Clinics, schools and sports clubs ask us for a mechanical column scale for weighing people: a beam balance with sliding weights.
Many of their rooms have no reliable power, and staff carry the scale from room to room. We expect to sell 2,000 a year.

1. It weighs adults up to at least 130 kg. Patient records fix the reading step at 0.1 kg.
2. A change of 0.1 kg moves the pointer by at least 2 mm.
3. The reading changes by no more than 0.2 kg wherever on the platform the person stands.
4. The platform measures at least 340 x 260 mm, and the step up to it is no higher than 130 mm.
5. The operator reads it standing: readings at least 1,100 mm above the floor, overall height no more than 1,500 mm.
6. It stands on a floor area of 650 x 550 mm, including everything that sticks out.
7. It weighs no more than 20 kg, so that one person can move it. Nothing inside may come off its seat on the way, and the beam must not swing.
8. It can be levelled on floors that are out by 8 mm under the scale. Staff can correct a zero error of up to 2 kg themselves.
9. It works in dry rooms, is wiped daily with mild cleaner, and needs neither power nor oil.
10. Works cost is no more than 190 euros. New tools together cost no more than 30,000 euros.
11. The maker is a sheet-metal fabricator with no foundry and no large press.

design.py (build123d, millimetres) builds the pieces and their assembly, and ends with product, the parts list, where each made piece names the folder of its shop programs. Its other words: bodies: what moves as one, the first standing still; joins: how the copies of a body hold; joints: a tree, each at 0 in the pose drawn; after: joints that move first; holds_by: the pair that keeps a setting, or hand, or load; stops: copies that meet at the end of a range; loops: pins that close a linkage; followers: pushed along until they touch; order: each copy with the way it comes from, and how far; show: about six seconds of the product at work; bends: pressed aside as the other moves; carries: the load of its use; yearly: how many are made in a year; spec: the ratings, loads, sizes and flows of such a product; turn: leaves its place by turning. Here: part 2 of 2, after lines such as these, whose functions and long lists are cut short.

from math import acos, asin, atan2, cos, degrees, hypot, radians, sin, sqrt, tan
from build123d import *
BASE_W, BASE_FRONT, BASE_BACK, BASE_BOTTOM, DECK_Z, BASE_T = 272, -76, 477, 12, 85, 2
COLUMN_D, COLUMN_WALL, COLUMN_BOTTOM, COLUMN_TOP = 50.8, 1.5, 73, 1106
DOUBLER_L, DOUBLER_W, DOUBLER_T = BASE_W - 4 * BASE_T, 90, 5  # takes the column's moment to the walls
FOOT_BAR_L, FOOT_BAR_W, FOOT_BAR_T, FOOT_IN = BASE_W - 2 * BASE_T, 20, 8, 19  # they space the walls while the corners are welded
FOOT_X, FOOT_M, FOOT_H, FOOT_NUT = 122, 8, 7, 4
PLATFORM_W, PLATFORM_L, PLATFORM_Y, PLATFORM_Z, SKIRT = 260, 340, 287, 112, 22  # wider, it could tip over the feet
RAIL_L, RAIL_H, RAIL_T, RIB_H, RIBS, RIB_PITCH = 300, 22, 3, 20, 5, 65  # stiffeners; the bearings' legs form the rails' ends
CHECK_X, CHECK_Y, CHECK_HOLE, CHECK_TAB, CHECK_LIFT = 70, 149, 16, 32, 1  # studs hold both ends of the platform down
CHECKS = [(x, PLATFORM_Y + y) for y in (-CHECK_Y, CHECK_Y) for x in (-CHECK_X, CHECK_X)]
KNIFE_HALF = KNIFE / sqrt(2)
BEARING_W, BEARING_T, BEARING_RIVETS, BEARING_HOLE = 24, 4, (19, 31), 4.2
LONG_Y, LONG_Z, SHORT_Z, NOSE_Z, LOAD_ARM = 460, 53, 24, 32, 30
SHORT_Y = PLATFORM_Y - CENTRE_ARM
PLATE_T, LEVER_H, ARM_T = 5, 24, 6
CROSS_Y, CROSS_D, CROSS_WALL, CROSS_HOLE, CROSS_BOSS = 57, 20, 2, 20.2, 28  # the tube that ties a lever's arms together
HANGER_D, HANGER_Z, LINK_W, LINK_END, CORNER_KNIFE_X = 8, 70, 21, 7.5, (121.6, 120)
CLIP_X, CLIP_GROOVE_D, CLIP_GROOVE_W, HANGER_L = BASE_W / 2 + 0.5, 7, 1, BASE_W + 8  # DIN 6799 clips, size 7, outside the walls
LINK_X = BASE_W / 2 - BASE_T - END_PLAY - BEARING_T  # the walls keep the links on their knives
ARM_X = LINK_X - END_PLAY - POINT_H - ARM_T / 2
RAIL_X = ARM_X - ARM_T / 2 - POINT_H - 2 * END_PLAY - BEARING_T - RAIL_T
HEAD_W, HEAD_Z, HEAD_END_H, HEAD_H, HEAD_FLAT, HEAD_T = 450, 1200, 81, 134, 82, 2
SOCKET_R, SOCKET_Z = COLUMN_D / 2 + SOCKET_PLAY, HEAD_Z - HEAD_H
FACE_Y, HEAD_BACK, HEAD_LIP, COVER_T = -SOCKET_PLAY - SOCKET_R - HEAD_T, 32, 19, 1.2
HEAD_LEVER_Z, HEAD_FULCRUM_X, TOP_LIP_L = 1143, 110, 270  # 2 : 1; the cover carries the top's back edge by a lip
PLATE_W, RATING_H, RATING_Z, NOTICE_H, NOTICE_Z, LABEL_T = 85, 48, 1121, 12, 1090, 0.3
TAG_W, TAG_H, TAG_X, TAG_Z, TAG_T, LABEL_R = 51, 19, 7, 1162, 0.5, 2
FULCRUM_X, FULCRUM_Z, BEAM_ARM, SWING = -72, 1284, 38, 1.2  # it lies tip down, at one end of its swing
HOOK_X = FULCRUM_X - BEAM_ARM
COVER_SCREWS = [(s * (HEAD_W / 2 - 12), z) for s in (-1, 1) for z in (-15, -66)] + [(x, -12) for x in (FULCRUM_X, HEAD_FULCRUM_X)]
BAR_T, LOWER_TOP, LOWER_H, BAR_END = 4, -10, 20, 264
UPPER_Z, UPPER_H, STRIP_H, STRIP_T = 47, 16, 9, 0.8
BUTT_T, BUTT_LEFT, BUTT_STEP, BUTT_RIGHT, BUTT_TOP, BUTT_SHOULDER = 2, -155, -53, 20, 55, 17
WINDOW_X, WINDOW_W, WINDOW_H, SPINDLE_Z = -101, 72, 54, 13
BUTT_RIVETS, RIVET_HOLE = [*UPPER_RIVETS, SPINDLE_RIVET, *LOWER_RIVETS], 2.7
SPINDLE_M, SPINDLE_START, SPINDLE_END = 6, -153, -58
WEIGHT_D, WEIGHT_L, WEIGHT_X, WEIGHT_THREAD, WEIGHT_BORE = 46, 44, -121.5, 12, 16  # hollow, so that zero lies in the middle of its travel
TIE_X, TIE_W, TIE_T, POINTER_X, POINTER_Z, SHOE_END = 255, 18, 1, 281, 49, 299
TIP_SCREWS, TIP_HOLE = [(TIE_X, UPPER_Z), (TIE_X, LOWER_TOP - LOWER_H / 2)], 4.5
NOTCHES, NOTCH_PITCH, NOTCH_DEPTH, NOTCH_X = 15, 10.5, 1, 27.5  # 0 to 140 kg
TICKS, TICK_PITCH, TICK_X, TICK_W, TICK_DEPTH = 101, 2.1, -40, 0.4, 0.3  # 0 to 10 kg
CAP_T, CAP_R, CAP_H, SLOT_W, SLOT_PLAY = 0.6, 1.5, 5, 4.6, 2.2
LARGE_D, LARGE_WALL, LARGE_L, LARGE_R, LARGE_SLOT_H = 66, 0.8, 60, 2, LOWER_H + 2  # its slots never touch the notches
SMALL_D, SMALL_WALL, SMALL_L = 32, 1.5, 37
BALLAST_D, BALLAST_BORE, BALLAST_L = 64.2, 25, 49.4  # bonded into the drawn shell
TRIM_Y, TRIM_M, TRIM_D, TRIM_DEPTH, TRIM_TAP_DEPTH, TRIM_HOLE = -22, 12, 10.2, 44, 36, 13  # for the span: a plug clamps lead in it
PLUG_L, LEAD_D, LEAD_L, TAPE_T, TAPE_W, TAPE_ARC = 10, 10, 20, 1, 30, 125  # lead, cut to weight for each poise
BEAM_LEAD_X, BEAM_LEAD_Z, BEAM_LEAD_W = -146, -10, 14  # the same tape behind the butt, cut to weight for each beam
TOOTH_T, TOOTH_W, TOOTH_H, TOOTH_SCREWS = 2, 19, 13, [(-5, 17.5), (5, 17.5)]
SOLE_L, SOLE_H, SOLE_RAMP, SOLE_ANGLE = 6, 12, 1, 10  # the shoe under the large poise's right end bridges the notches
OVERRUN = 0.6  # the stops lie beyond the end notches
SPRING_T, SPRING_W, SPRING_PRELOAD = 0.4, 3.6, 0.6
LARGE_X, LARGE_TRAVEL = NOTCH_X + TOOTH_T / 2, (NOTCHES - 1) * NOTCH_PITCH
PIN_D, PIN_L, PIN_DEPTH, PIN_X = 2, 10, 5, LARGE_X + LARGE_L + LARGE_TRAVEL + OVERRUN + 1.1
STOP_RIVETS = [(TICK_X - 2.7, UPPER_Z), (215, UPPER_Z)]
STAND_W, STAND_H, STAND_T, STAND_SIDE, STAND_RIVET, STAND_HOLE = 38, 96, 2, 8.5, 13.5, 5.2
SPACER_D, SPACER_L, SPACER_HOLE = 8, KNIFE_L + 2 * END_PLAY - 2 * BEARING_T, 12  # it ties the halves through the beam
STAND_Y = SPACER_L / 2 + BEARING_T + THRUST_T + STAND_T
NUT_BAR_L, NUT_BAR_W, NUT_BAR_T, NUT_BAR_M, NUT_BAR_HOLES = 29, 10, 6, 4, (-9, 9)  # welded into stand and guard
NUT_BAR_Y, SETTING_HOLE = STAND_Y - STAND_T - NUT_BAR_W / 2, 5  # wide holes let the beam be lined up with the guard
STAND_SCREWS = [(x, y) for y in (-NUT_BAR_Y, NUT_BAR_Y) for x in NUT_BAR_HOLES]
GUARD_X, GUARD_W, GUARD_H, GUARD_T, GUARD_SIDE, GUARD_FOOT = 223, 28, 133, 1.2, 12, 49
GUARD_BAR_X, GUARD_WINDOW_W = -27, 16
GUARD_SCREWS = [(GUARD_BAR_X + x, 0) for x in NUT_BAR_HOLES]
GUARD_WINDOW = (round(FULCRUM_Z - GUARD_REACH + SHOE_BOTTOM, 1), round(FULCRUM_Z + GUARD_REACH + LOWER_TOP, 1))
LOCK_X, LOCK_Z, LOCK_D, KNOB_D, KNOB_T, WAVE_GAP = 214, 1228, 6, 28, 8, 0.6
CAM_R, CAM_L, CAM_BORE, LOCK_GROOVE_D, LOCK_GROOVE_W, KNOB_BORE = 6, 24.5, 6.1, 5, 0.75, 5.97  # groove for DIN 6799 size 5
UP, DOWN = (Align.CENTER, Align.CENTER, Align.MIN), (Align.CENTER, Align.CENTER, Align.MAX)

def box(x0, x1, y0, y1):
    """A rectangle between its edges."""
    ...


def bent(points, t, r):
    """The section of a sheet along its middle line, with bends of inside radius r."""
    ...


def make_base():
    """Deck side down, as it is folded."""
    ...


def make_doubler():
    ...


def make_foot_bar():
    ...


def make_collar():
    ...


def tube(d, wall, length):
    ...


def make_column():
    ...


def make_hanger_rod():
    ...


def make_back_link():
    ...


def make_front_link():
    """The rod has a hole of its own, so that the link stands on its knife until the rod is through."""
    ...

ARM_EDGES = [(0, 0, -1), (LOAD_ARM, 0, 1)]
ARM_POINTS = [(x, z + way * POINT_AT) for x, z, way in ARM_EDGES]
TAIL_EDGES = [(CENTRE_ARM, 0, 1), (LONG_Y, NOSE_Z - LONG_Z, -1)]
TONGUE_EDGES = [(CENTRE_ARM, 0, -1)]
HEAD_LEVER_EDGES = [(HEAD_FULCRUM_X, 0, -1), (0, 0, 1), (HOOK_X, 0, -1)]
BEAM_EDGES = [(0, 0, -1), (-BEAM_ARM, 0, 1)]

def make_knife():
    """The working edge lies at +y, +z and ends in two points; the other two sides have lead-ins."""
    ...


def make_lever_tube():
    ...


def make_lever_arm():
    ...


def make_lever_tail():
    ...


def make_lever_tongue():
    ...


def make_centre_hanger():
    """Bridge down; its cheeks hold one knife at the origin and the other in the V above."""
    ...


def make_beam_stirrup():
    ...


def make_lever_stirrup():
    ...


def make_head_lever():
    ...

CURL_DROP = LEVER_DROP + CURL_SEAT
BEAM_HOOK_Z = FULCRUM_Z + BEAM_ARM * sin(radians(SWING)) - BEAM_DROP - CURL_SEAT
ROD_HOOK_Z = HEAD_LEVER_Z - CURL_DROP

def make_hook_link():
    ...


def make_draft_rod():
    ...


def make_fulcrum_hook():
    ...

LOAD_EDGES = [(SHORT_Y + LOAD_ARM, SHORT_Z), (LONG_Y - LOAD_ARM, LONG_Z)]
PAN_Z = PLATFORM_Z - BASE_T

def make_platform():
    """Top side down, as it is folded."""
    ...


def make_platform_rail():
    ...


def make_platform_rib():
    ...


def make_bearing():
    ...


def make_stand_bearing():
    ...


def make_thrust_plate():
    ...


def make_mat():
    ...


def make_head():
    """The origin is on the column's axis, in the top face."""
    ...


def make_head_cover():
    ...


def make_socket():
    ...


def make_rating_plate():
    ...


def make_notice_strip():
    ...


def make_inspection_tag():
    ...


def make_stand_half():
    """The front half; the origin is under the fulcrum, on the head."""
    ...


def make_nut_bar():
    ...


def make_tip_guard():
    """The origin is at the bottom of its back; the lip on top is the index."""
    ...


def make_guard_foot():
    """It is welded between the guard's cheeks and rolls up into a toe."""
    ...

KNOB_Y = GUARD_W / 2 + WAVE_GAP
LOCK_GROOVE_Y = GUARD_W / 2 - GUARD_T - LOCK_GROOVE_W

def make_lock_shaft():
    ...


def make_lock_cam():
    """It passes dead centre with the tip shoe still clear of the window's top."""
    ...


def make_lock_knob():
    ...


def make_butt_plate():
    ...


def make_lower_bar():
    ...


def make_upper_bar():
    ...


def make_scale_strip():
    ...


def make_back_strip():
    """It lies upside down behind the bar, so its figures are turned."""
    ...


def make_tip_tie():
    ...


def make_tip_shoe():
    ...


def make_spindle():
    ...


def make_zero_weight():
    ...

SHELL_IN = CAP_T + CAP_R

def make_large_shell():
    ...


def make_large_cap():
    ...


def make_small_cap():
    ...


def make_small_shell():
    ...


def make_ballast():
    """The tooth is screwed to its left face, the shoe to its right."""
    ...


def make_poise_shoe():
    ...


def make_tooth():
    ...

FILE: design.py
def make_poise_spring():
    """A bowed leaf under the bar; its tips hook over the caps."""
    tip, foot, z = SMALL_L / 2 + 2.5 * SPRING_T, SMALL_L / 2 - 3, SPRING_T / 2
    crown = SLOT_PLAY + SPRING_PRELOAD - z
    with BuildPart() as spring:
        extrude(Plane.XZ * bent([(-tip, -2), (-tip, z), (-foot, z), (0, crown), (foot, z), (tip, z), (tip, -2)], SPRING_T, 2 * SPRING_T),
                SPRING_W / 2, both=True)
    return spring.part

# Standard parts

def make_rivet(d, grip):
    with BuildPart() as rivet:
        with BuildSketch(Plane.XZ):
            with BuildLine():
                Polyline((0.875 * d, 0), (d / 2, 0), (d / 2, -grip), (0.875 * d, -grip))
                TangentArc((0, -grip - 0.6 * d), (0.875 * d, -grip), tangent=(1, 0))
                TangentArc((0, 0.6 * d), (0.875 * d, 0), tangent=(1, 0))
                Line((0, 0.6 * d), (0, -grip - 0.6 * d))
            make_face()
        revolve(axis=Axis.Z)
    return rivet.part


def make_nut(d, across, height, collar=0):
    with BuildPart() as nut:
        Cylinder(across / sqrt(3) + 0.01, height, align=UP)
        chamfer(nut.edges().filter_by(GeomType.CIRCLE), 0.06 * across)
        with BuildSketch():
            RegularPolygon(across / 2, 6, major_radius=False)
        extrude(amount=height, mode=Mode.INTERSECT)
        Cylinder(0.45 * across, height + collar, align=UP)
        if d:
            Hole(d / 2)
    return nut.part


def make_hex_screw(d, length, across, head):
    with BuildPart() as screw:
        add(make_nut(0, across, head))
        Cylinder(d / 2, length, align=DOWN)
        chamfer(screw.edges().sort_by(Axis.Z)[0], 0.12 * d)
    return screw.part


def make_pan_screw(d, length, head_d, head, point):
    with BuildPart() as screw:
        Cylinder(head_d / 2, head, align=UP)
        fillet(screw.edges().sort_by(Axis.Z)[-1], head / 2)
        Cylinder(d / 2, length, align=DOWN)
        chamfer(screw.edges().sort_by(Axis.Z)[0], point)
        with BuildSketch(Plane.XY.offset(head)):  # cross recess
            Rectangle(d, d / 5)
            Rectangle(d / 5, d)
        extrude(amount=-head / 2, mode=Mode.SUBTRACT)
    return screw.part


def make_set_screw(d, length, key):
    with BuildPart() as screw:
        Cylinder(d / 2, length, align=DOWN)
        chamfer(screw.edges().sort_by(Axis.Z)[0], 0.05 * d)
        with BuildSketch():
            RegularPolygon(key / 2, 6, major_radius=False)
        extrude(amount=-0.4 * length, mode=Mode.SUBTRACT)
    return screw.part


def make_trim_lead():
    with BuildPart() as lead:
        Cylinder(LEAD_D / 2, LEAD_L, align=UP)
    return lead.part


def make_trim_tape():
    """It lies in the bottom of the small shell."""
    r = SMALL_D / 2 - SMALL_WALL
    with BuildPart() as tape:
        with BuildSketch(Plane.XZ):
            add(box(r - TAPE_T, r, -TAPE_W / 2, TAPE_W / 2))
        revolve(axis=Axis.Z, revolution_arc=TAPE_ARC)
    return tape.part.rotate(Axis.Z, -90 - TAPE_ARC / 2)


def make_beam_lead():
    with BuildPart() as lead:
        Box(BEAM_LEAD_W, TAPE_W, TAPE_T, align=UP)
    return lead.part


def make_washer(bore, d, t):
    return tube(d, (d - bore) / 2, t)


def make_e_clip(groove, d, t):
    with BuildPart() as clip:
        add(make_washer(groove, d, t))
        extrude(box(-0.4 * groove, 0.4 * groove, -d, 0), t, mode=Mode.SUBTRACT)
    return clip.part


def make_check_stud():
    with BuildPart() as stud:
        Cylinder(3.75, 1, align=UP)
        Cylinder(3, 40, align=UP)
        chamfer(stud.edges().sort_by(Axis.Z)[-1], 0.6)
    return stud.part


def make_spring_pin():
    with BuildPart() as pin:
        add(tube(PIN_D, 0.4, PIN_L))
        extrude(box(-0.12, 0.12, -PIN_D, 0), PIN_L, mode=Mode.SUBTRACT)
    return pin.part


def make_foot_stud():
    with BuildPart() as stud:
        with Locations((0, 0, 2)):
            Cylinder(FOOT_M / 2 + 1.5, 3, align=UP)
            Cylinder(FOOT_M / 2, FOOT_H + 23, align=UP)
        chamfer(stud.edges().sort_by(Axis.Z)[-1], 0.75)
    return stud.part


def make_foot_pad():
    with BuildPart() as pad:
        Cylinder(12.5, 3, align=UP)
        fillet(pad.edges().sort_by(Axis.Z)[-1], 1.5)
        with BuildSketch():
            RegularPolygon(7, 6, major_radius=False)
        extrude(amount=FOOT_H)
        add(make_foot_stud(), mode=Mode.SUBTRACT)
    return pad.part


# Places

UPRIGHT, ACROSS, OVER, ROUND = Rot(90, 0, 0), Plane.YZ.location, Rot(0, 180, 0), Rot(0, 0, 180)
BEAM = Pos(FULCRUM_X, 0, FULCRUM_Z) * Rot(0, SWING, 0) * UPRIGHT  # its z points to the front
LONG, SHORT = Pos(0, LONG_Y, LONG_Z) * ROUND, Pos(0, SHORT_Y, SHORT_Z)
HEAD_LEVER = Pos(0, 0, HEAD_LEVER_Z) * UPRIGHT
LARGE = BEAM * Pos(LARGE_X, LOWER_TOP - LOWER_H / 2) * Rot(0, 90, 0)
SMALL = BEAM * Pos(TICK_X, UPPER_Z) * Rot(0, 90, 0)
SPINDLE = BEAM * Pos(WEIGHT_X, SPINDLE_Z) * Rot(0, 90, 0)
STANDS = [Pos(FULCRUM_X, 0, HEAD_Z) * Rot(0, 0, a) for a in (0, 180)]
CAM_REST = degrees(asin((LOCK_Z - HEAD_Z - GUARD_T - NUT_BAR_T - CAM_R) / CAM_L))  # it lies on the guard's nut bar
LOCK = Pos(LOCK_X, 0, LOCK_Z) * Rot(-90, 0, 0) * Rot(0, 0, 180 - CAM_REST)  # its z points to the back
TRIM = LARGE * Pos(0, TRIM_Y, CAP_T + TRIM_DEPTH + 0.3 * (TRIM_D - LEAD_D) - LEAD_L)  # where plug and lead meet
LOAD_EDGE = (BEAM * Pos(-BEAM_ARM, 0)).position
FOOT_BARS = [Pos(0, y) for y in (BASE_FRONT + FOOT_IN, BASE_BACK - FOOT_IN)]
FEET = [p * Pos(x, 0) for p in FOOT_BARS for x in (-FOOT_X, FOOT_X)]


def knives(place, edges):
    """The knives of a flat lever that stands at place."""
    return [place * Pos(x, z - way * KNIFE_HALF) * Rot(0, 0, 135 - 90 * way) * Rot(0, 90, 0) for x, z, way in edges]


def corner_knives(lever):
    """Pivot knives stand out to the links, load knives in to the platform's bearings."""
    return [knives(lever * Pos(s * x, 0) * ACROSS, [edge])[0] for s in (-1, 1) for x, edge in zip(CORNER_KNIFE_X, ARM_EDGES)]


if __name__ == "__main__":
    knife, loop, bearing, arm, nut_bar = make_knife(), make_lever_stirrup(), make_bearing(), make_lever_arm(), make_nut_bar()
    foot_bar, rod, back_link, front_link = make_foot_bar(), make_hanger_rod(), make_back_link(), make_front_link()
    rail, rib, stand, butt = make_platform_rail(), make_platform_rib(), make_stand_half(), make_butt_plate()
    tie, small_cap = make_tip_tie(), make_small_cap()
    tapping_screw, spring_pin = make_pan_screw(4.2, 9.5, 8, 3.5, 1.7), make_spring_pin()
    wave_washer = make_washer(6.4, 12, WAVE_GAP)
    rod_ends = [Pos(0, y, HANGER_Z) * Rot(0, a, 0) for y in (SHORT_Y, LONG_Y) for a in (-90, 90)]
    arms = [p * Pos(x, 0) * ACROSS for p in (LONG, SHORT) for x in (-ARM_X, ARM_X)]
    platform_bearings = [Pos(s * (RAIL_X + RAIL_T + BEARING_T / 2), y, z) * Rot(0, 0, s * 90) * UPRIGHT for s in (-1, 1) for y, z in LOAD_EDGES]
    stand_bearings = [p * Pos(0, -(SPACER_L + BEARING_T) / 2, FULCRUM_Z - HEAD_Z) * UPRIGHT * ROUND for p in STANDS]
    stand_rivet = Pos(FULCRUM_X, 0, FULCRUM_Z - STAND_RIVET) * UPRIGHT
    checks = [Pos(point) * OVER for point in CHECKS]
    tips = [BEAM * Pos(point) for point in TIP_SCREWS]
    under_top = [Pos(x0 + x, y, HEAD_Z - HEAD_T) * OVER for x0, holes in ((FULCRUM_X, STAND_SCREWS), (GUARD_X, GUARD_SCREWS)) for x, y in holes]
    assembly = Compound(children=[
        Pos(0, 0, DECK_Z) * OVER * make_base(),  # Base-1
        *[p * Pos(0, 0, BASE_BOTTOM) * foot_bar for p in FOOT_BARS],  # Foot bar
        *[p * make_foot_stud() for p in FEET],  # Foot stud
        *[p * make_foot_pad() for p in FEET],  # Foot pad
        *[p * Pos(0, 0, BASE_BOTTOM - FOOT_NUT) * make_nut(FOOT_M, 13, FOOT_NUT) for p in FEET],  # Foot nut
        Pos(0, 0, DECK_Z - BASE_T - DOUBLER_T) * make_doubler(),  # Doubler-1
        Pos(0, 0, DECK_Z) * make_collar(),  # Collar-1
        Pos(0, 0, COLUMN_BOTTOM) * make_column(),  # Column-1
        *[p * rod for p in rod_ends[::2]],  # Hanger rod

        *[p * Pos(0, 0, CLIP_X) * make_e_clip(CLIP_GROOVE_D, 14, 0.9) for p in rod_ends],  # Rod clip
        *[Pos(s * (LINK_X + BEARING_T / 2), LONG_Y, LONG_Z) * ACROSS * ROUND * back_link for s in (-1, 1)],  # Back link
        *[Pos(s * (LINK_X + BEARING_T / 2), SHORT_Y, SHORT_Z) * ACROSS * ROUND * front_link for s in (-1, 1)],  # Front link
        *[p * Pos(-ARM_X - ARM_T / 2, CROSS_Y) * ACROSS * make_lever_tube() for p in (LONG, SHORT)],  # Lever tube
        *[p * arm for p in arms],  # Lever arm
        *[p * Pos(x, z, ARM_T / 2) * make_rivet(2.5, ARM_T) for p in arms for x, z in ARM_POINTS],  # Point rivet
        LONG * ACROSS * make_lever_tail(),  # Lever tail-1
        SHORT * ACROSS * make_lever_tongue(),  # Lever tongue-1
        Pos(0, PLATFORM_Y, LONG_Z) * Rot(0, 0, 90) * OVER * make_centre_hanger(),  # Centre hanger-1
        *[p * knife for p in corner_knives(LONG) + knives(LONG * ACROSS, TAIL_EDGES)],  # Knife
        *[p * knife for p in corner_knives(SHORT) + knives(SHORT * ACROSS, TONGUE_EDGES)],  # Knife
        *[p * knife for p in knives(HEAD_LEVER, HEAD_LEVER_EDGES) + knives(BEAM, BEAM_EDGES)],  # Knife
        Pos(0, PLATFORM_Y, PLATFORM_Z) * OVER * make_platform(),  # Platform-1

        *[Pos(s * (RAIL_X + RAIL_T / 2), PLATFORM_Y, PAN_Z) * ACROSS * rail for s in (-1, 1)],  # Platform rail
        *[Pos(0, PLATFORM_Y + (i - (RIBS - 1) / 2) * RIB_PITCH, PAN_Z) * rib for i in range(RIBS)],  # Platform rib
        *[p * bearing for p in platform_bearings],  # Bearing
        *[p * Pos(0, up, BEARING_T / 2) * make_rivet(4, RAIL_T + BEARING_T) for p in platform_bearings for up in BEARING_RIVETS],  # Bearing rivet
        *[Pos(0, 0, PAN_Z) * p * make_check_stud() for p in checks],  # Check stud
        *[Pos(0, 0, DECK_Z - BASE_T - CHECK_LIFT) * p * make_washer(6.4, 25, 1.5) for p in checks],  # Check washer
        *[Pos(0, 0, DECK_Z - BASE_T - CHECK_LIFT - 1.5) * p * make_nut(6, 10, 5.2, 1.8) for p in checks],  # Check nut
        Pos(0, PLATFORM_Y, PLATFORM_Z) * make_mat(),  # Mat-1
        Pos(0, 0, HEAD_Z) * make_head(),  # Head-1
        Pos(0, HEAD_BACK + COVER_T, HEAD_Z) * UPRIGHT * make_head_cover(),  # Head cover-1
        Pos(0, 0, SOCKET_Z) * make_socket(),  # Socket-1
        *[p * make_washer(4.3, 9, 0.8) for p in under_top],  # Head washer
        *[p * Pos(0, 0, 0.8) * make_hex_screw(NUT_BAR_M, 10, 7, 2.8) for p in under_top],  # Head screw
        *[Pos(x, HEAD_BACK + COVER_T, HEAD_Z + z) * Rot(-90, 0, 0) * tapping_screw for x, z in COVER_SCREWS],  # Tapping screw
        Pos(0, FACE_Y, RATING_Z) * UPRIGHT * make_rating_plate(),  # Rating plate-1
        Pos(0, FACE_Y, NOTICE_Z) * UPRIGHT * make_notice_strip(),  # Notice strip-1
        Pos(TAG_X, FACE_Y, TAG_Z) * UPRIGHT * make_inspection_tag(),  # Inspection tag-1
        HEAD_LEVER * make_head_lever(),  # Head lever-1
        Pos(HEAD_FULCRUM_X, 0, HEAD_LEVER_Z + CURL_DROP) * OVER * make_fulcrum_hook(),  # Fulcrum hook-1
        Pos(0, 0, ROD_HOOK_Z) * ROUND * make_draft_rod(),  # Draft rod-1
        Pos(HOOK_X, 0, BEAM_HOOK_Z) * make_hook_link(),  # Hook link-1
        Pos(LOAD_EDGE) * make_beam_stirrup(),  # Beam stirrup-1
        Pos(HOOK_X, 0, HEAD_LEVER_Z) * OVER * loop,  # Lever stirrup-1
        Pos(HEAD_FULCRUM_X, 0, HEAD_LEVER_Z) * OVER * loop,  # Lever stirrup-2
        Pos(0, 0, HEAD_LEVER_Z) * loop,  # Lever stirrup-3
        Pos(0, 0, NOSE_Z) * Rot(0, 0, 90) * OVER * loop,  # Lever stirrup-4
        *[p * stand for p in STANDS],  # Stand half
        *[p * Pos(0, -NUT_BAR_Y) * nut_bar for p in STANDS],  # Nut bar
        Pos(GUARD_X + GUARD_BAR_X, 0, HEAD_Z + GUARD_T) * nut_bar,  # Nut bar-3
        *[p * make_stand_bearing() for p in stand_bearings],  # Stand bearing
        *[p * Pos(0, STAND_RIVET, BEARING_T / 2) * make_thrust_plate() for p in stand_bearings],  # Thrust plate
        stand_rivet * Pos(0, 0, -SPACER_L / 2) * make_washer(STAND_HOLE, SPACER_D, SPACER_L),  # Stand spacer-1
        stand_rivet * Pos(0, 0, STAND_Y) * make_rivet(5, 2 * STAND_Y),  # Stand rivet-1
        Pos(GUARD_X, 0, HEAD_Z) * make_tip_guard(),  # Tip guard-1
        Pos(GUARD_X, 0, HEAD_Z) * make_guard_foot(),  # Guard foot-1
        LOCK * make_lock_shaft(),  # Lock shaft-1
        LOCK * make_lock_cam(),  # Lock cam-1
        LOCK * Pos(0, 0, KNOB_Y) * make_lock_knob(),  # Lock knob-1
        LOCK * Pos(0, 0, GUARD_W / 2) * wave_washer,  # Wave washer-1
        LOCK * Pos(0, 0, LOCK_GROOVE_Y + 0.05) * make_e_clip(LOCK_GROOVE_D, 11, 0.7),  # Lock clip-1
        LOCK * Pos(0, PIN_L / 2) * UPRIGHT * spring_pin,  # Spring pin-1
        BEAM * make_lower_bar(),  # Lower bar-1
        BEAM * Pos(PIN_X, LOWER_TOP - PIN_DEPTH + PIN_L) * UPRIGHT * spring_pin,  # Spring pin-2
        *[BEAM * Pos(0, 0, s * (BAR_T + BUTT_T) / 2) * butt for s in (1, -1)],  # Butt plate
        *[BEAM * Pos(x, z, BAR_T / 2 + BUTT_T) * make_rivet(2.5, 8) for x, z in BUTT_RIVETS],  # Butt rivet
        BEAM * Pos(0, UPPER_Z) * make_upper_bar(),  # Upper bar-1
        BEAM * Pos(0, UPPER_Z, BAR_T / 2 - STRIP_T) * make_scale_strip(),  # Scale strip-1
        BEAM * Pos(0, UPPER_Z) * Rot(180, 0, 0) * Pos(0, 0, BAR_T / 2 - STRIP_T) * make_back_strip(),  # Back strip-1
        BEAM * Pos(BEAM_LEAD_X, BEAM_LEAD_Z, -BAR_T / 2 - BUTT_T) * OVER * make_beam_lead(),  # Beam lead-1
        *[BEAM * Pos(x, z, BAR_T / 2) * make_rivet(3, 4) for x, z in STOP_RIVETS],  # Stop rivet
        *[BEAM * Pos(0, 0, s * (BAR_T + TIE_T) / 2) * tie for s in (1, -1)],  # Tip tie
        BEAM * make_tip_shoe(),  # Tip shoe-1
        tips[0] * OVER * Pos(0, 0, BAR_T / 2 + TIE_T) * make_hex_screw(4, 10, 7, 2.8),  # Tie screw-1
        tips[1] * OVER * Pos(0, 0, BAR_T / 2 + 2 * TIE_T) * make_hex_screw(4, 12, 7, 2.8),  # Tip screw-1
        *[p * Pos(0, 0, BAR_T / 2 + n * TIE_T) * make_nut(4, 7, 3.2) for n, p in enumerate(tips, 1)],  # Tip nut
        BEAM * Pos(0, SPINDLE_Z) * make_spindle(),  # Spindle-1
        SPINDLE * make_zero_weight(),  # Zero weight-1
        SPINDLE * Pos(0, 0, WEIGHT_L) * make_nut(SPINDLE_M, 10, 5.2),  # Lock nut-1
        LARGE * Pos(0, 0, LARGE_L) * OVER * make_large_shell(),  # Large shell-1
        LARGE * make_large_cap(),  # Large cap-1
        LARGE * Pos(0, 0, CAP_T) * make_ballast(),  # Ballast-1
        TRIM * make_trim_lead(),  # Trim lead-1
        TRIM * Pos(0, 0, -PLUG_L) * OVER * make_set_screw(TRIM_M, PLUG_L, 6),  # Trim plug-1
        LARGE * Pos(0, 0, CAP_T + BALLAST_L) * make_poise_shoe(),  # Poise shoe-1
        *[LARGE * Pos(x, y, CAP_T + BALLAST_L + SOLE_L) * make_pan_screw(3, 12, 5.6, 2.4, 0.35) for x, y in TOOTH_SCREWS],  # Shoe screw
        LARGE * Pos(0, 0, -TOOTH_T / 2) * make_tooth(),  # Tooth-1
        *[LARGE * Pos(x, y, -TOOTH_T) * OVER * make_pan_screw(3, 8, 5.6, 2.4, 0.35) for x, y in TOOTH_SCREWS],  # Tooth screw
        SMALL * Pos(0, 0, SHELL_IN) * make_small_shell(),  # Small shell-1
        SMALL * Pos(0, 0, SMALL_L / 2) * make_trim_tape(),  # Trim tape-1
        *[SMALL * p * small_cap for p in (Location(), Pos(0, 0, SMALL_L) * OVER)],  # Small cap
        BEAM * Pos(TICK_X + SMALL_L / 2, UPPER_Z - UPPER_H / 2 - SLOT_PLAY) * Rot(-90, 0, 0) * make_poise_spring(),  # Poise spring-1
    ])


def made(name, material, finish, **more):
    return {name: {"folder": name.lower().replace(" ", "_"), "material": material, "finish": finish, **more}}


def bought(name, sold_as, **more):
    return {name: {"bought": sold_as, **more}}


def thread(male, d, pitch, start, end):
    return {"male": male, "d": d, "pitch": pitch, "from": start, "to": end}


def copies(name, first, last=None):
    """Name-1 to Name-first, or Name-first to Name-last."""
    return [f"{name}-{n}" for n in (range(first, last + 1) if last else range(1, first + 1))]


def joined(kind, one, *others):
    return [[other, one, kind] for other in others]


def put(what, way=None, travel=40, **more):
    return {"put": [what] if isinstance(what, str) else what, **({"from": way, "travel": travel} if way else {}), **more}


def group(name, *steps):
    return {"group": name, "steps": list(steps)}


def on_beam(x, z):
    return (BEAM * Pos(x, z)).position


SHEET, PLATE, CASE, TURNED, STAINLESS = "steel DC01", "mild steel S235", "case-hardening steel 16MnCr5", "free-cutting steel 11SMnPb30", "stainless steel 304"
LOADED = "structural steel S355"
WHITE, BLACK, ZINC, BLACKENED, POLISHED = "#e9eaf0 paint", "#101014 paint", "zinc steel", "blackened steel", "polished stainless steel"
FOOT = "screw-in foot M8 x 25 with a moulded pad 25, for 200 kg"
LEFT, RIGHT, FRONT, BACK, BELOW, ABOVE = (-1, 0, 0), (1, 0, 0), (0, -1, 0), (0, 1, 0), (0, 0, -1), (0, 0, 1)
TIPWARD, BEAM_UP = on_beam(1, 0) - on_beam(0, 0), on_beam(0, 1) - on_beam(0, 0)
LOCK_STOP = (GUARD_X - GUARD_T - LOCK_X, GUARD_WINDOW[0] - LOCK_Z)  # past the top, the cam leans on the window's sill
LOCK_TURN = CAM_REST + degrees(acos(CAM_R / hypot(*LOCK_STOP)) + atan2(*LOCK_STOP))
NUT_TRAVEL = WINDOW_X + WINDOW_W / 2 - WEIGHT_X - WEIGHT_L - 5.2
WEIGHT_TRAVEL = WINDOW_X - WINDOW_W / 2 - WEIGHT_X
SOLE_END = LARGE_X + CAP_T + BALLAST_L + SOLE_L - SOLE_RAMP  # the poise tips on its shoe as the tooth lifts
SMALL_TRAVEL = STOP_RIVETS[1][0] - 2.7 - SMALL_L - TICK_X

product = {
    "name": "Physician's beam scale, 150 kg",
    "yearly": 2000,
    "pieces": {
        **made("Base", SHEET, WHITE), **made("Doubler", PLATE, WHITE), **made("Collar", PLATE, WHITE), **made("Column", PLATE, WHITE),
        **made("Foot bar", PLATE, WHITE, threads=[thread(False, FOOT_M, 1.25, (x, 0, 0), (x, 0, FOOT_BAR_T)) for x in (-FOOT_X, FOOT_X)]),
        **made("Hanger rod", TURNED, ZINC), **made("Back link", CASE, BLACKENED), **made("Front link", CASE, BLACKENED),
        **made("Lever tube", PLATE, BLACK), **made("Lever arm", LOADED, BLACK), **made("Lever tail", LOADED, BLACK),
        **made("Lever tongue", LOADED, BLACK), **made("Centre hanger", SHEET, BLACKENED), **made("Knife", "tool steel O1", "steel"),
        **made("Platform", SHEET, WHITE), **made("Platform rail", PLATE, WHITE), **made("Platform rib", LOADED, WHITE),
        **made("Bearing", CASE, BLACKENED), **made("Mat", "rubber", "black rubber"),
        **made("Head", SHEET, WHITE), **made("Head cover", SHEET, WHITE), **made("Socket", SHEET, WHITE),
        **made("Rating plate", "PET", "#8f7426 plastic"), **made("Notice strip", "PET", "#8f7426 plastic"),
        **made("Inspection tag", "aluminium 5052-H32", "aluminium"),
        **made("Head lever", PLATE, "brass"), **made("Beam stirrup", SHEET, ZINC), **made("Lever stirrup", SHEET, BLACKENED),
        **made("Fulcrum hook", PLATE, WHITE, set=True), **made("Draft rod", LOADED, ZINC, set=True), **made("Hook link", PLATE, ZINC, set=True),
        **made("Stand half", SHEET, BLACK), **made("Tip guard", SHEET, BLACK), **made("Guard foot", SHEET, BLACK),
        **made("Stand bearing", CASE, BLACKENED), **made("Thrust plate", "spring steel", BLACKENED),
        **made("Nut bar", PLATE, BLACK, threads=[thread(False, NUT_BAR_M, 0.7, (x, 0, 0), (x, 0, NUT_BAR_T)) for x in NUT_BAR_HOLES]),
        **made("Lock shaft", TURNED, ZINC), **made("Lock cam", PLATE, BLACKENED), **made("Lock knob", "aluminium 6061-T6", BLACK),
        **made("Lower bar", PLATE, "chrome"), **made("Butt plate", SHEET, BLACK), **made("Upper bar", "aluminium 6063-T6", "aluminium"),
        **made("Scale strip", "aluminium 5052-H32", BLACK, inside="aluminium"),  # coil-coated sheet: ticks and figures are engraved through its paint
        **made("Back strip", "aluminium 5052-H32", BLACK, inside="aluminium"),
        **made("Tip tie", SHEET, BLACK), **made("Tip shoe", SHEET, BLACK),
        **made("Spindle", PLATE, ZINC, threads=[thread(True, SPINDLE_M, 1, (SPINDLE_START, 0, 0), (SPINDLE_END, 0, 0))]),
        **made("Zero weight", TURNED, BLACK, threads=[thread(False, SPINDLE_M, 1, (0, 0, WEIGHT_L - WEIGHT_THREAD), (0, 0, WEIGHT_L))]),
        **made("Large shell", STAINLESS, POLISHED), **made("Large cap", STAINLESS, POLISHED),
        **made("Ballast", TURNED, ZINC, threads=[thread(False, TRIM_M, 1.75, (0, TRIM_Y, 0), (0, TRIM_Y, TRIM_TAP_DEPTH))]),
        **made("Tooth", "steel C45", BLACKENED), **made("Poise shoe", "brass C360", "brass"),

        **made("Small shell", STAINLESS, POLISHED), **made("Small cap", STAINLESS, POLISHED),
        **made("Poise spring", "phosphor bronze", "bronze", flexible=True),
        **bought("Foot stud", FOOT, material=ZINC, finish=ZINC, grams=11.5, threads=[thread(True, FOOT_M, 1.25, (0, 0, FOOT_H), (0, 0, FOOT_H + 25))]),
        **bought("Foot pad", FOOT, material="pa6", finish="black plastic", grams=2), **bought("Foot nut", "ISO4035 M8"),
        **bought("Rod clip", "DIN6799 7"), **bought("Lock clip", "DIN6799 5"),
        **bought("Wave washer", "wave spring washer 6.4 x 12 x 0.2, 1.2 free, 30 N at 0.6", material="spring steel", finish="oiled spring steel",
                 grams=0.13, flexible=True),
        **bought("Bearing rivet", "RIVET 4x7"), **bought("Point rivet", "RIVET 2.5x6"), **bought("Stand rivet", "RIVET 5x29"),
        **bought("Stand spacer", "round spacer M5 x 15, bore 5.2, outside 8, zinc steel", material=ZINC, finish=ZINC, grams=3.4),
        **bought("Trim lead", "lead wire 10, cut to weight", material="lead", finish="dark grey metal", grams=17.8),
        **bought("Trim tape", "self-adhesive lead tape 30 x 1, cut to weight", material="lead", finish="dark grey metal", grams=10.3),
        **bought("Beam lead", "self-adhesive lead tape 30 x 1, cut to weight", material="lead", finish="dark grey metal", grams=4.8),
        **bought("Trim plug", "ISO4026 M12x10"), **bought("Shoe screw", "ISO7045 M3x12"),
        **bought("Butt rivet", "RIVET 2.5x8", finish=BLACKENED), **bought("Stop rivet", "RIVET 3x4"),
        **bought("Check stud", "weld stud M6 x 40, ISO 13918 PT, steel 4.8, copper plated", material=PLATE, finish="copper plated steel",
                 grams=7.2, threads=[thread(True, 6, 1, (0, 0, 2), (0, 0, 40))]),
        **bought("Check washer", "large or penny washer M6, 25 x 1.5, zinc steel", material=ZINC, finish=ZINC, grams=5.4),
        **bought("Check nut", "ISO7040 M6"),
        **bought("Tapping screw", "TAPPING 4.2x9.5"),
        **bought("Spring pin", "slotted spring pin ISO 8752 2 x 10, heavy duty, 2.82 kN", material="spring steel", finish="oiled spring steel",
                 grams=0.15, flexible=True),
        **bought("Tip screw", "ISO4017 M4x12"), **bought("Tip nut", "ISO4032 M4"), **bought("Lock nut", "ISO4032 M6"),
        **bought("Tie screw", "ISO4017 M4x10"), **bought("Tooth screw", "ISO7045 M3x8"),
        **bought("Head screw", "ISO4017 M4x10"), **bought("Head washer", "ISO7089 M4"),
    },
    "bodies": {
        "frame": ["Base-1"],  # with it count the levelling feet, and the stirrup that hangs loose on the fulcrum hook
        "beam": ["Lower bar-1", "Upper bar-1", "Tip shoe-1", "Spindle-1", "Spring pin-2", *copies("Knife", 15, 16), *copies("Butt plate", 2),
                 *copies("Butt rivet", 6), "Scale strip-1", "Back strip-1", "Beam lead-1", *copies("Stop rivet", 2), *copies("Tip tie", 2),
                 "Tie screw-1", "Tip screw-1", *copies("Tip nut", 2)],
        "large poise": ["Large shell-1", "Large cap-1", "Ballast-1", "Trim lead-1", "Trim plug-1", "Tooth-1", "Poise shoe-1",
                        *copies("Tooth screw", 2), *copies("Shoe screw", 2)],
        "small poise": ["Small shell-1", "Trim tape-1", "Poise spring-1", *copies("Small cap", 2)],
        "zero weight": ["Zero weight-1"],
        "lock nut": ["Lock nut-1"],
        "hook link": ["Hook link-1", "Beam stirrup-1", "Lever stirrup-1"],  # loose links that the pull keeps in line
        "head lever": ["Head lever-1", *copies("Knife", 12, 14)],
        "draft rod": ["Draft rod-1", "Lever stirrup-3", "Lever stirrup-4"],  # loose links that the pull keeps in line
        "long lever": ["Lever tube-1", "Lever tail-1", *copies("Lever arm", 2), *copies("Knife", 6), *copies("Point rivet", 4)],
        "short lever": ["Lever tube-2", "Lever tongue-1", *copies("Lever arm", 3, 4), *copies("Knife", 7, 11), *copies("Point rivet", 5, 8)],
        "back links": copies("Back link", 2),  # each corner link swings by itself, here and in front
        "front links": copies("Front link", 2),
        "centre hanger": ["Centre hanger-1"],
        "platform": ["Platform-1", "Mat-1", *copies("Platform rail", 2), *copies("Platform rib", RIBS), *copies("Bearing", 4),
                     *copies("Bearing rivet", 8), *copies("Check stud", 4), *copies("Check washer", 4), *copies("Check nut", 4)],
        "lock": ["Lock shaft-1", "Lock cam-1", "Lock knob-1", "Lock clip-1", "Spring pin-1"],
    },

    "joins": [
        # the corners of base, platform and head are welded shut too, and no weld bead is drawn
        *joined("weld", "Base-1", "Collar-1", "Doubler-1", *copies("Foot bar", 2)),
        *joined("weld", "Column-1", "Collar-1", "Doubler-1", "Socket-1"),
        *joined("weld", "Lever tube-1", "Lever tail-1", *copies("Lever arm", 2)),
        *joined("weld", "Lever tube-2", "Lever tongue-1", *copies("Lever arm", 3, 4)),
        *joined("press", "Lever arm-1", *copies("Knife", 2)), *joined("press", "Lever arm-2", *copies("Knife", 3, 4)),
        *joined("press", "Lever arm-3", *copies("Knife", 7, 8)), *joined("press", "Lever arm-4", *copies("Knife", 9, 10)),
        *joined("press", "Lever tail-1", *copies("Knife", 5, 6)), *joined("press", "Lever tongue-1", "Knife-11"),
        *joined("press", "Head lever-1", *copies("Knife", 12, 14)), *joined("press", "Lower bar-1", *copies("Knife", 15, 16), "Spring pin-2"),
        *joined("weld", "Platform-1", *copies("Platform rail", 2), *copies("Platform rib", RIBS), *copies("Check stud", 4)),
        *joined("weld", "Platform rail-1", *copies("Platform rib", RIBS)), *joined("weld", "Platform rail-2", *copies("Platform rib", RIBS)),
        *joined("glue", "Platform-1", "Mat-1"), *joined("glue", "Head-1", "Rating plate-1", "Notice strip-1", "Inspection tag-1"),
        *joined("weld", "Head-1", "Fulcrum hook-1", "Socket-1"), *joined("weld", "Guard foot-1", "Tip guard-1", "Nut bar-3"),
        *joined("weld", "Stand half-1", "Nut bar-1"), *joined("weld", "Stand half-2", "Nut bar-2"),
        *joined("linked", "Hook link-1", "Beam stirrup-1", "Lever stirrup-1"), *joined("linked", "Fulcrum hook-1", "Lever stirrup-2"),
        *joined("linked", "Draft rod-1", "Lever stirrup-3", "Lever stirrup-4"),
        # the caps' rims are rolled into the shells; the slight bead is not drawn
        *joined("crimp", "Large shell-1", "Large cap-1"), *joined("crimp", "Small shell-1", *copies("Small cap", 2)),
        *joined("glue", "Large shell-1", "Ballast-1"), *joined("glue", "Small shell-1", "Trim tape-1"),
        *joined("glue", "Upper bar-1", "Scale strip-1", "Back strip-1"), *joined("glue", "Butt plate-2", "Beam lead-1"),
        *joined("press", "Lock shaft-1", "Lock knob-1", "Spring pin-1"), *joined("press", "Lock cam-1", "Spring pin-1"),
    ],
    "joints": [
        {"name": "beam", "type": "hinge", "on": "frame", "moves": "beam", "at": on_beam(0, 0), "axis": FRONT,
         "range": [0, 2 * SWING], "holds_by": "load"},
        # the eight hinges without a range are knife edges and hanging links, which only rock as far as the beam lets them
        {"name": "hook", "type": "hinge", "on": "beam", "moves": "hook link", "at": LOAD_EDGE, "axis": FRONT},
        {"name": "head lever", "type": "hinge", "on": "frame", "moves": "head lever", "at": (HEAD_FULCRUM_X, 0, HEAD_LEVER_Z), "axis": FRONT},
        {"name": "rod", "type": "hinge", "on": "head lever", "moves": "draft rod", "at": (0, 0, HEAD_LEVER_Z), "axis": FRONT},
        {"name": "back links", "type": "hinge", "on": "frame", "moves": "back links", "at": (0, LONG_Y, HANGER_Z), "axis": RIGHT},
        {"name": "front links", "type": "hinge", "on": "frame", "moves": "front links", "at": (0, SHORT_Y, HANGER_Z), "axis": RIGHT},
        {"name": "long lever", "type": "hinge", "on": "back links", "moves": "long lever", "at": (0, LONG_Y, LONG_Z), "axis": RIGHT},
        {"name": "short lever", "type": "hinge", "on": "front links", "moves": "short lever", "at": (0, SHORT_Y, SHORT_Z), "axis": LEFT},
        {"name": "centre", "type": "hinge", "on": "long lever", "moves": "centre hanger", "at": (0, PLATFORM_Y, LONG_Z), "axis": RIGHT},
        # the platform has no guide: it floats on four knives between friction points, and the check studs limit its lift
        {"name": "platform", "type": "slide", "on": "frame", "moves": "platform", "at": (*CHECKS[0], DECK_Z), "axis": BELOW,
         "range": [-CHECK_LIFT, 0.1]},
        {"name": "large", "type": "turn-slide", "on": "beam", "moves": "large poise", "at": on_beam(SOLE_END, LOWER_TOP),
         "axis": TIPWARD, "about": BACK, "range": {"slide": [-OVERRUN, LARGE_TRAVEL + OVERRUN], "turn": [0, 1.2]},
         "holds_by": ["Tooth-1", "Lower bar-1"]},
        {"name": "small", "type": "slide", "on": "beam", "moves": "small poise", "at": on_beam(TICK_X, UPPER_Z), "axis": TIPWARD,
         "range": [0, SMALL_TRAVEL], "holds_by": ["Poise spring-1", "Upper bar-1"]},
        {"name": "nut", "type": "screw", "on": "beam", "moves": "lock nut", "at": SPINDLE.position, "axis": TIPWARD, "pitch": 1,
         "range": [0, 360 * NUT_TRAVEL]},
        {"name": "zero", "type": "screw", "on": "beam", "moves": "zero weight", "at": SPINDLE.position, "axis": TIPWARD, "pitch": 1,
         "range": [360 * WEIGHT_TRAVEL, 360 * NUT_TRAVEL], "after": {"nut": 360 * NUT_TRAVEL}, "holds_by": ["Lock nut-1", "Zero weight-1"]},
        # the beam need not be raised first: the cam lifts the tip shoe as it turns
        {"name": "lock", "type": "hinge", "on": "frame", "moves": "lock", "at": LOCK.position, "axis": BACK,
         "range": [0, LOCK_TURN], "after": {"beam": 2 * SWING}, "holds_by": ["Wave washer-1", "Lock knob-1"]},
    ],
    "loops": [
        {"between": ["hook link", "head lever"], "at": (HOOK_X, 0, HEAD_LEVER_Z), "axis": FRONT},
        {"between": ["draft rod", "long lever"], "at": (0, 0, NOSE_Z), "type": "ball"},
        {"between": ["centre hanger", "short lever"], "at": (0, PLATFORM_Y, SHORT_Z), "axis": RIGHT},
    ],
    "followers": [{"joint": "large.turn", "between": ["Tooth-1", "Lower bar-1"], "toward": -1},
                  {"joint": "platform", "between": ["Bearing-2", "Knife-4"], "toward": 1}],
    "bends": [["Poise spring-1", "Upper bar-1"]],
    "stops": [
        {"joint": "beam", "at": 0, "between": ["Tip shoe-1", "Tip guard-1"]},
        {"joint": "beam", "at": 2 * SWING, "between": ["Tip shoe-1", "Tip guard-1"]},
        {"joint": "platform", "at": -CHECK_LIFT, "between": ["Check washer-1", "Base-1"]},
        {"joint": "large.slide", "at": -OVERRUN, "between": ["Large cap-1", "Butt plate-1"]},
        {"joint": "large.slide", "at": LARGE_TRAVEL + OVERRUN, "between": ["Large shell-1", "Spring pin-2"]},
        {"joint": "small", "at": 0, "between": ["Small cap-1", "Stop rivet-1"]},
        {"joint": "small", "at": SMALL_TRAVEL, "between": ["Small cap-2", "Stop rivet-2"]},
        {"joint": "lock", "at": 0, "between": ["Lock cam-1", "Nut bar-3"]},
        {"joint": "lock", "at": LOCK_TURN, "between": ["Lock cam-1", "Tip guard-1"]},
    ],
    "order": [  # each weldment is coated before anything is pressed, riveted or screwed to it
        group("head", put("Head-1"), put("Socket-1", BELOW, 60), put("Fulcrum hook-1", path=[(0, 0, -25), (0, 50, 0)])),
        # the large poise's lead is trimmed against test weights; the small poise is weighed and trimmed before its caps are crimped
        group("large poise", put("Ballast-1"), put("Poise shoe-1", TIPWARD), put(copies("Shoe screw", 2), TIPWARD), put("Large cap-1", -TIPWARD),
              put("Tooth-1", -TIPWARD), put(copies("Tooth screw", 2), -TIPWARD), put("Large shell-1", TIPWARD, 70),
              put("Trim lead-1", -TIPWARD, 60), put("Trim plug-1", -TIPWARD, 60)),
        group("small poise", put("Small shell-1"), put("Trim tape-1", TIPWARD), put("Small cap-1", -TIPWARD), put("Small cap-2", TIPWARD),
              put("Poise spring-1", path=[BEAM_UP * 4, TIPWARD * 50])),
        group("upper bar", put("Upper bar-1"), put("Scale strip-1", FRONT), put("Back strip-1", BACK), put("Stop rivet-1", FRONT),
              put("@small poise", TIPWARD, 320), put("Stop rivet-2", FRONT)),
        group("spindle", put("Spindle-1"), put("Zero weight-1", -TIPWARD, 90), put("Lock nut-1", TIPWARD)),
        group("hook link", put("Beam stirrup-1"), put("Hook link-1", path=[(0, 0, 6.2), (45, 0, 0)])),
        group("guard", put("Guard foot-1"), put("Nut bar-3", RIGHT), put("Tip guard-1", ABOVE), put("Lock cam-1", path=[(0, 0, 25), (-40, 0, 0)]),
              group("knob", put("Lock shaft-1"), put("Lock knob-1", BACK), put("Wave washer-1", FRONT)), put("@knob", BACK),
              put("Lock clip-1", (LOCK * Pos(0, 1)).position - LOCK.position), put("Spring pin-1", (LOCK * Pos(0, 1)).position - LOCK.position)),
        group("front stand", put("Stand half-1"), put("Nut bar-1", BACK), put("Thrust plate-1", BACK), put("Stand bearing-1", BACK)),
        group("back stand", put("Stand half-2"), put("Nut bar-2", FRONT), put("Thrust plate-2", FRONT), put("Stand bearing-2", FRONT)),
        group("beam", put("Lower bar-1"), put("@large poise", path=[BEAM_UP * 1.3, TIPWARD * 260]), put("Spring pin-2", BEAM_UP),
              put("Butt plate-2", BACK), put("@spindle", FRONT, 60), put("@upper bar", FRONT), put("Butt plate-1", FRONT),
              put(copies("Butt rivet", 6), FRONT), put("Tip tie-1", FRONT), put("Tip tie-2", BACK), put("Tip shoe-1", -BEAM_UP),
              put(["Tie screw-1", "Tip screw-1"], BACK), put(copies("Tip nut", 2), FRONT), put("@hook link", BELOW, 60),
              put(copies("Knife", 15, 16), FRONT), put("@back stand", BACK), put("Stand spacer-1", FRONT), put("@front stand", FRONT),
              put("Stand rivet-1", FRONT)),
        group("head lever", put("Head lever-1"), put(copies("Lever stirrup", 2), ABOVE), put("Lever stirrup-3", BELOW),
              put(copies("Knife", 12, 14), FRONT)),
        group("housing", put("Base-1"), put("Doubler-1", BELOW, 90), put(copies("Foot bar", 2), BELOW), put("Collar-1", ABOVE),
              put("Column-1", ABOVE), put("@head", ABOVE, 60), put("@beam", path=[(-3.8, 0, 0), (0, 0, 60)]),
              *[put(copies(name, 4), path=[(0, 0, -30), (0, 50, 0)]) for name in ("Head washer", "Head screw")],
              put("@guard", RIGHT, 60),
              *[put(copies(name, 5, 6), path=[(0, 0, -12), (-15, 0, 0), (0, 50, 0)]) for name in ("Head washer", "Head screw")],
              # the rod is fed up the column; the stirrups slide onto the open tails, which are then bent shut
              put("Draft rod-1", BELOW, 1150), put("@head lever", path=[(HEAD_LIP + 22, 0, 0), (0, 50, 0)])),
        group("long lever", put("Lever tube-1"), put("Lever tail-1", RIGHT, 140), put("Lever arm-1", RIGHT), put("Lever arm-2", LEFT),
              put(copies("Point rivet", 2), RIGHT), put(copies("Point rivet", 3, 4), LEFT)),
        group("short lever", put("Lever tube-2"), put("Lever tongue-1", RIGHT, 140), put("Lever arm-3", LEFT), put("Lever arm-4", RIGHT),
              put(copies("Point rivet", 5, 6), LEFT), put(copies("Point rivet", 7, 8), RIGHT)),
        group("levers", put("@long lever"), put("@short lever", BELOW), put(["Centre hanger-1", "Lever stirrup-4"], ABOVE, 60),
              put(["Knife-1", "Knife-2", "Knife-9", "Knife-10"], RIGHT, 25),
              put(["Knife-3", "Knife-4", "Knife-7", "Knife-8", "Knife-5", "Knife-6", "Knife-11"], LEFT, 25)),
        # the levers lie in a jig that holds their links upright; the housing comes down over them, and its walls shut the links in
        put("@levers"), put(["Back link-1", "Front link-1"], LEFT), put(["Back link-2", "Front link-2"], RIGHT),
        put("@housing", path=[(0, 27, 0), (0, 0, 80)]),
        put(copies("Hanger rod", 2), RIGHT, 300), put(copies("Rod clip", 4), BACK),
        group("platform", put("Platform-1"), put(copies("Check stud", 4), BELOW), put(copies("Platform rail", 2), BELOW),
              put(copies("Platform rib", RIBS), BELOW), put(copies("Bearing", 4), BELOW), put(copies("Bearing rivet", 4), LEFT),
              put(copies("Bearing rivet", 5, 8), RIGHT), put("Mat-1", ABOVE)),
        put("@platform", ABOVE, 90), put(copies("Check washer", 4), path=[(0, 0, -15), (0, -3, 0), (0, 0, -75)]),
        put(copies("Check nut", 4), BELOW, 90),
        *[step for n in range(1, 5) for step in (group(f"foot {n}", put([f"Foot stud-{n}", f"Foot pad-{n}"]), put(f"Foot nut-{n}", ABOVE)),
                                                 put(f"@foot {n}", BELOW))],
        put("Head cover-1", BACK), put(copies("Tapping screw", 6), BACK),
        put(["Rating plate-1", "Notice strip-1", "Inspection tag-1"], FRONT),
        put("Beam lead-1", BACK),  # cut until zero lies in the middle of the zero weight's travel
    ],
    "show": [
        {"move": {"beam": 2 * SWING}, "seconds": 0.8},
        {"move": {"large.slide": 8 * NOTCH_PITCH}, "seconds": 1.8},
        {"move": {"small": 60 * TICK_PITCH}, "seconds": 1.2},
        {"move": {"beam": 0}, "seconds": 0.6},
        {"move": {"small": 45 * TICK_PITCH}, "seconds": 0.8},
        {"move": {"beam": SWING}, "seconds": 0.8},
    ],
    "carries": [{"on": ["Mat-1"], "newtons": 1500}],
    "spec": {"size": [None, None, 1350], "grams": 15000},
}
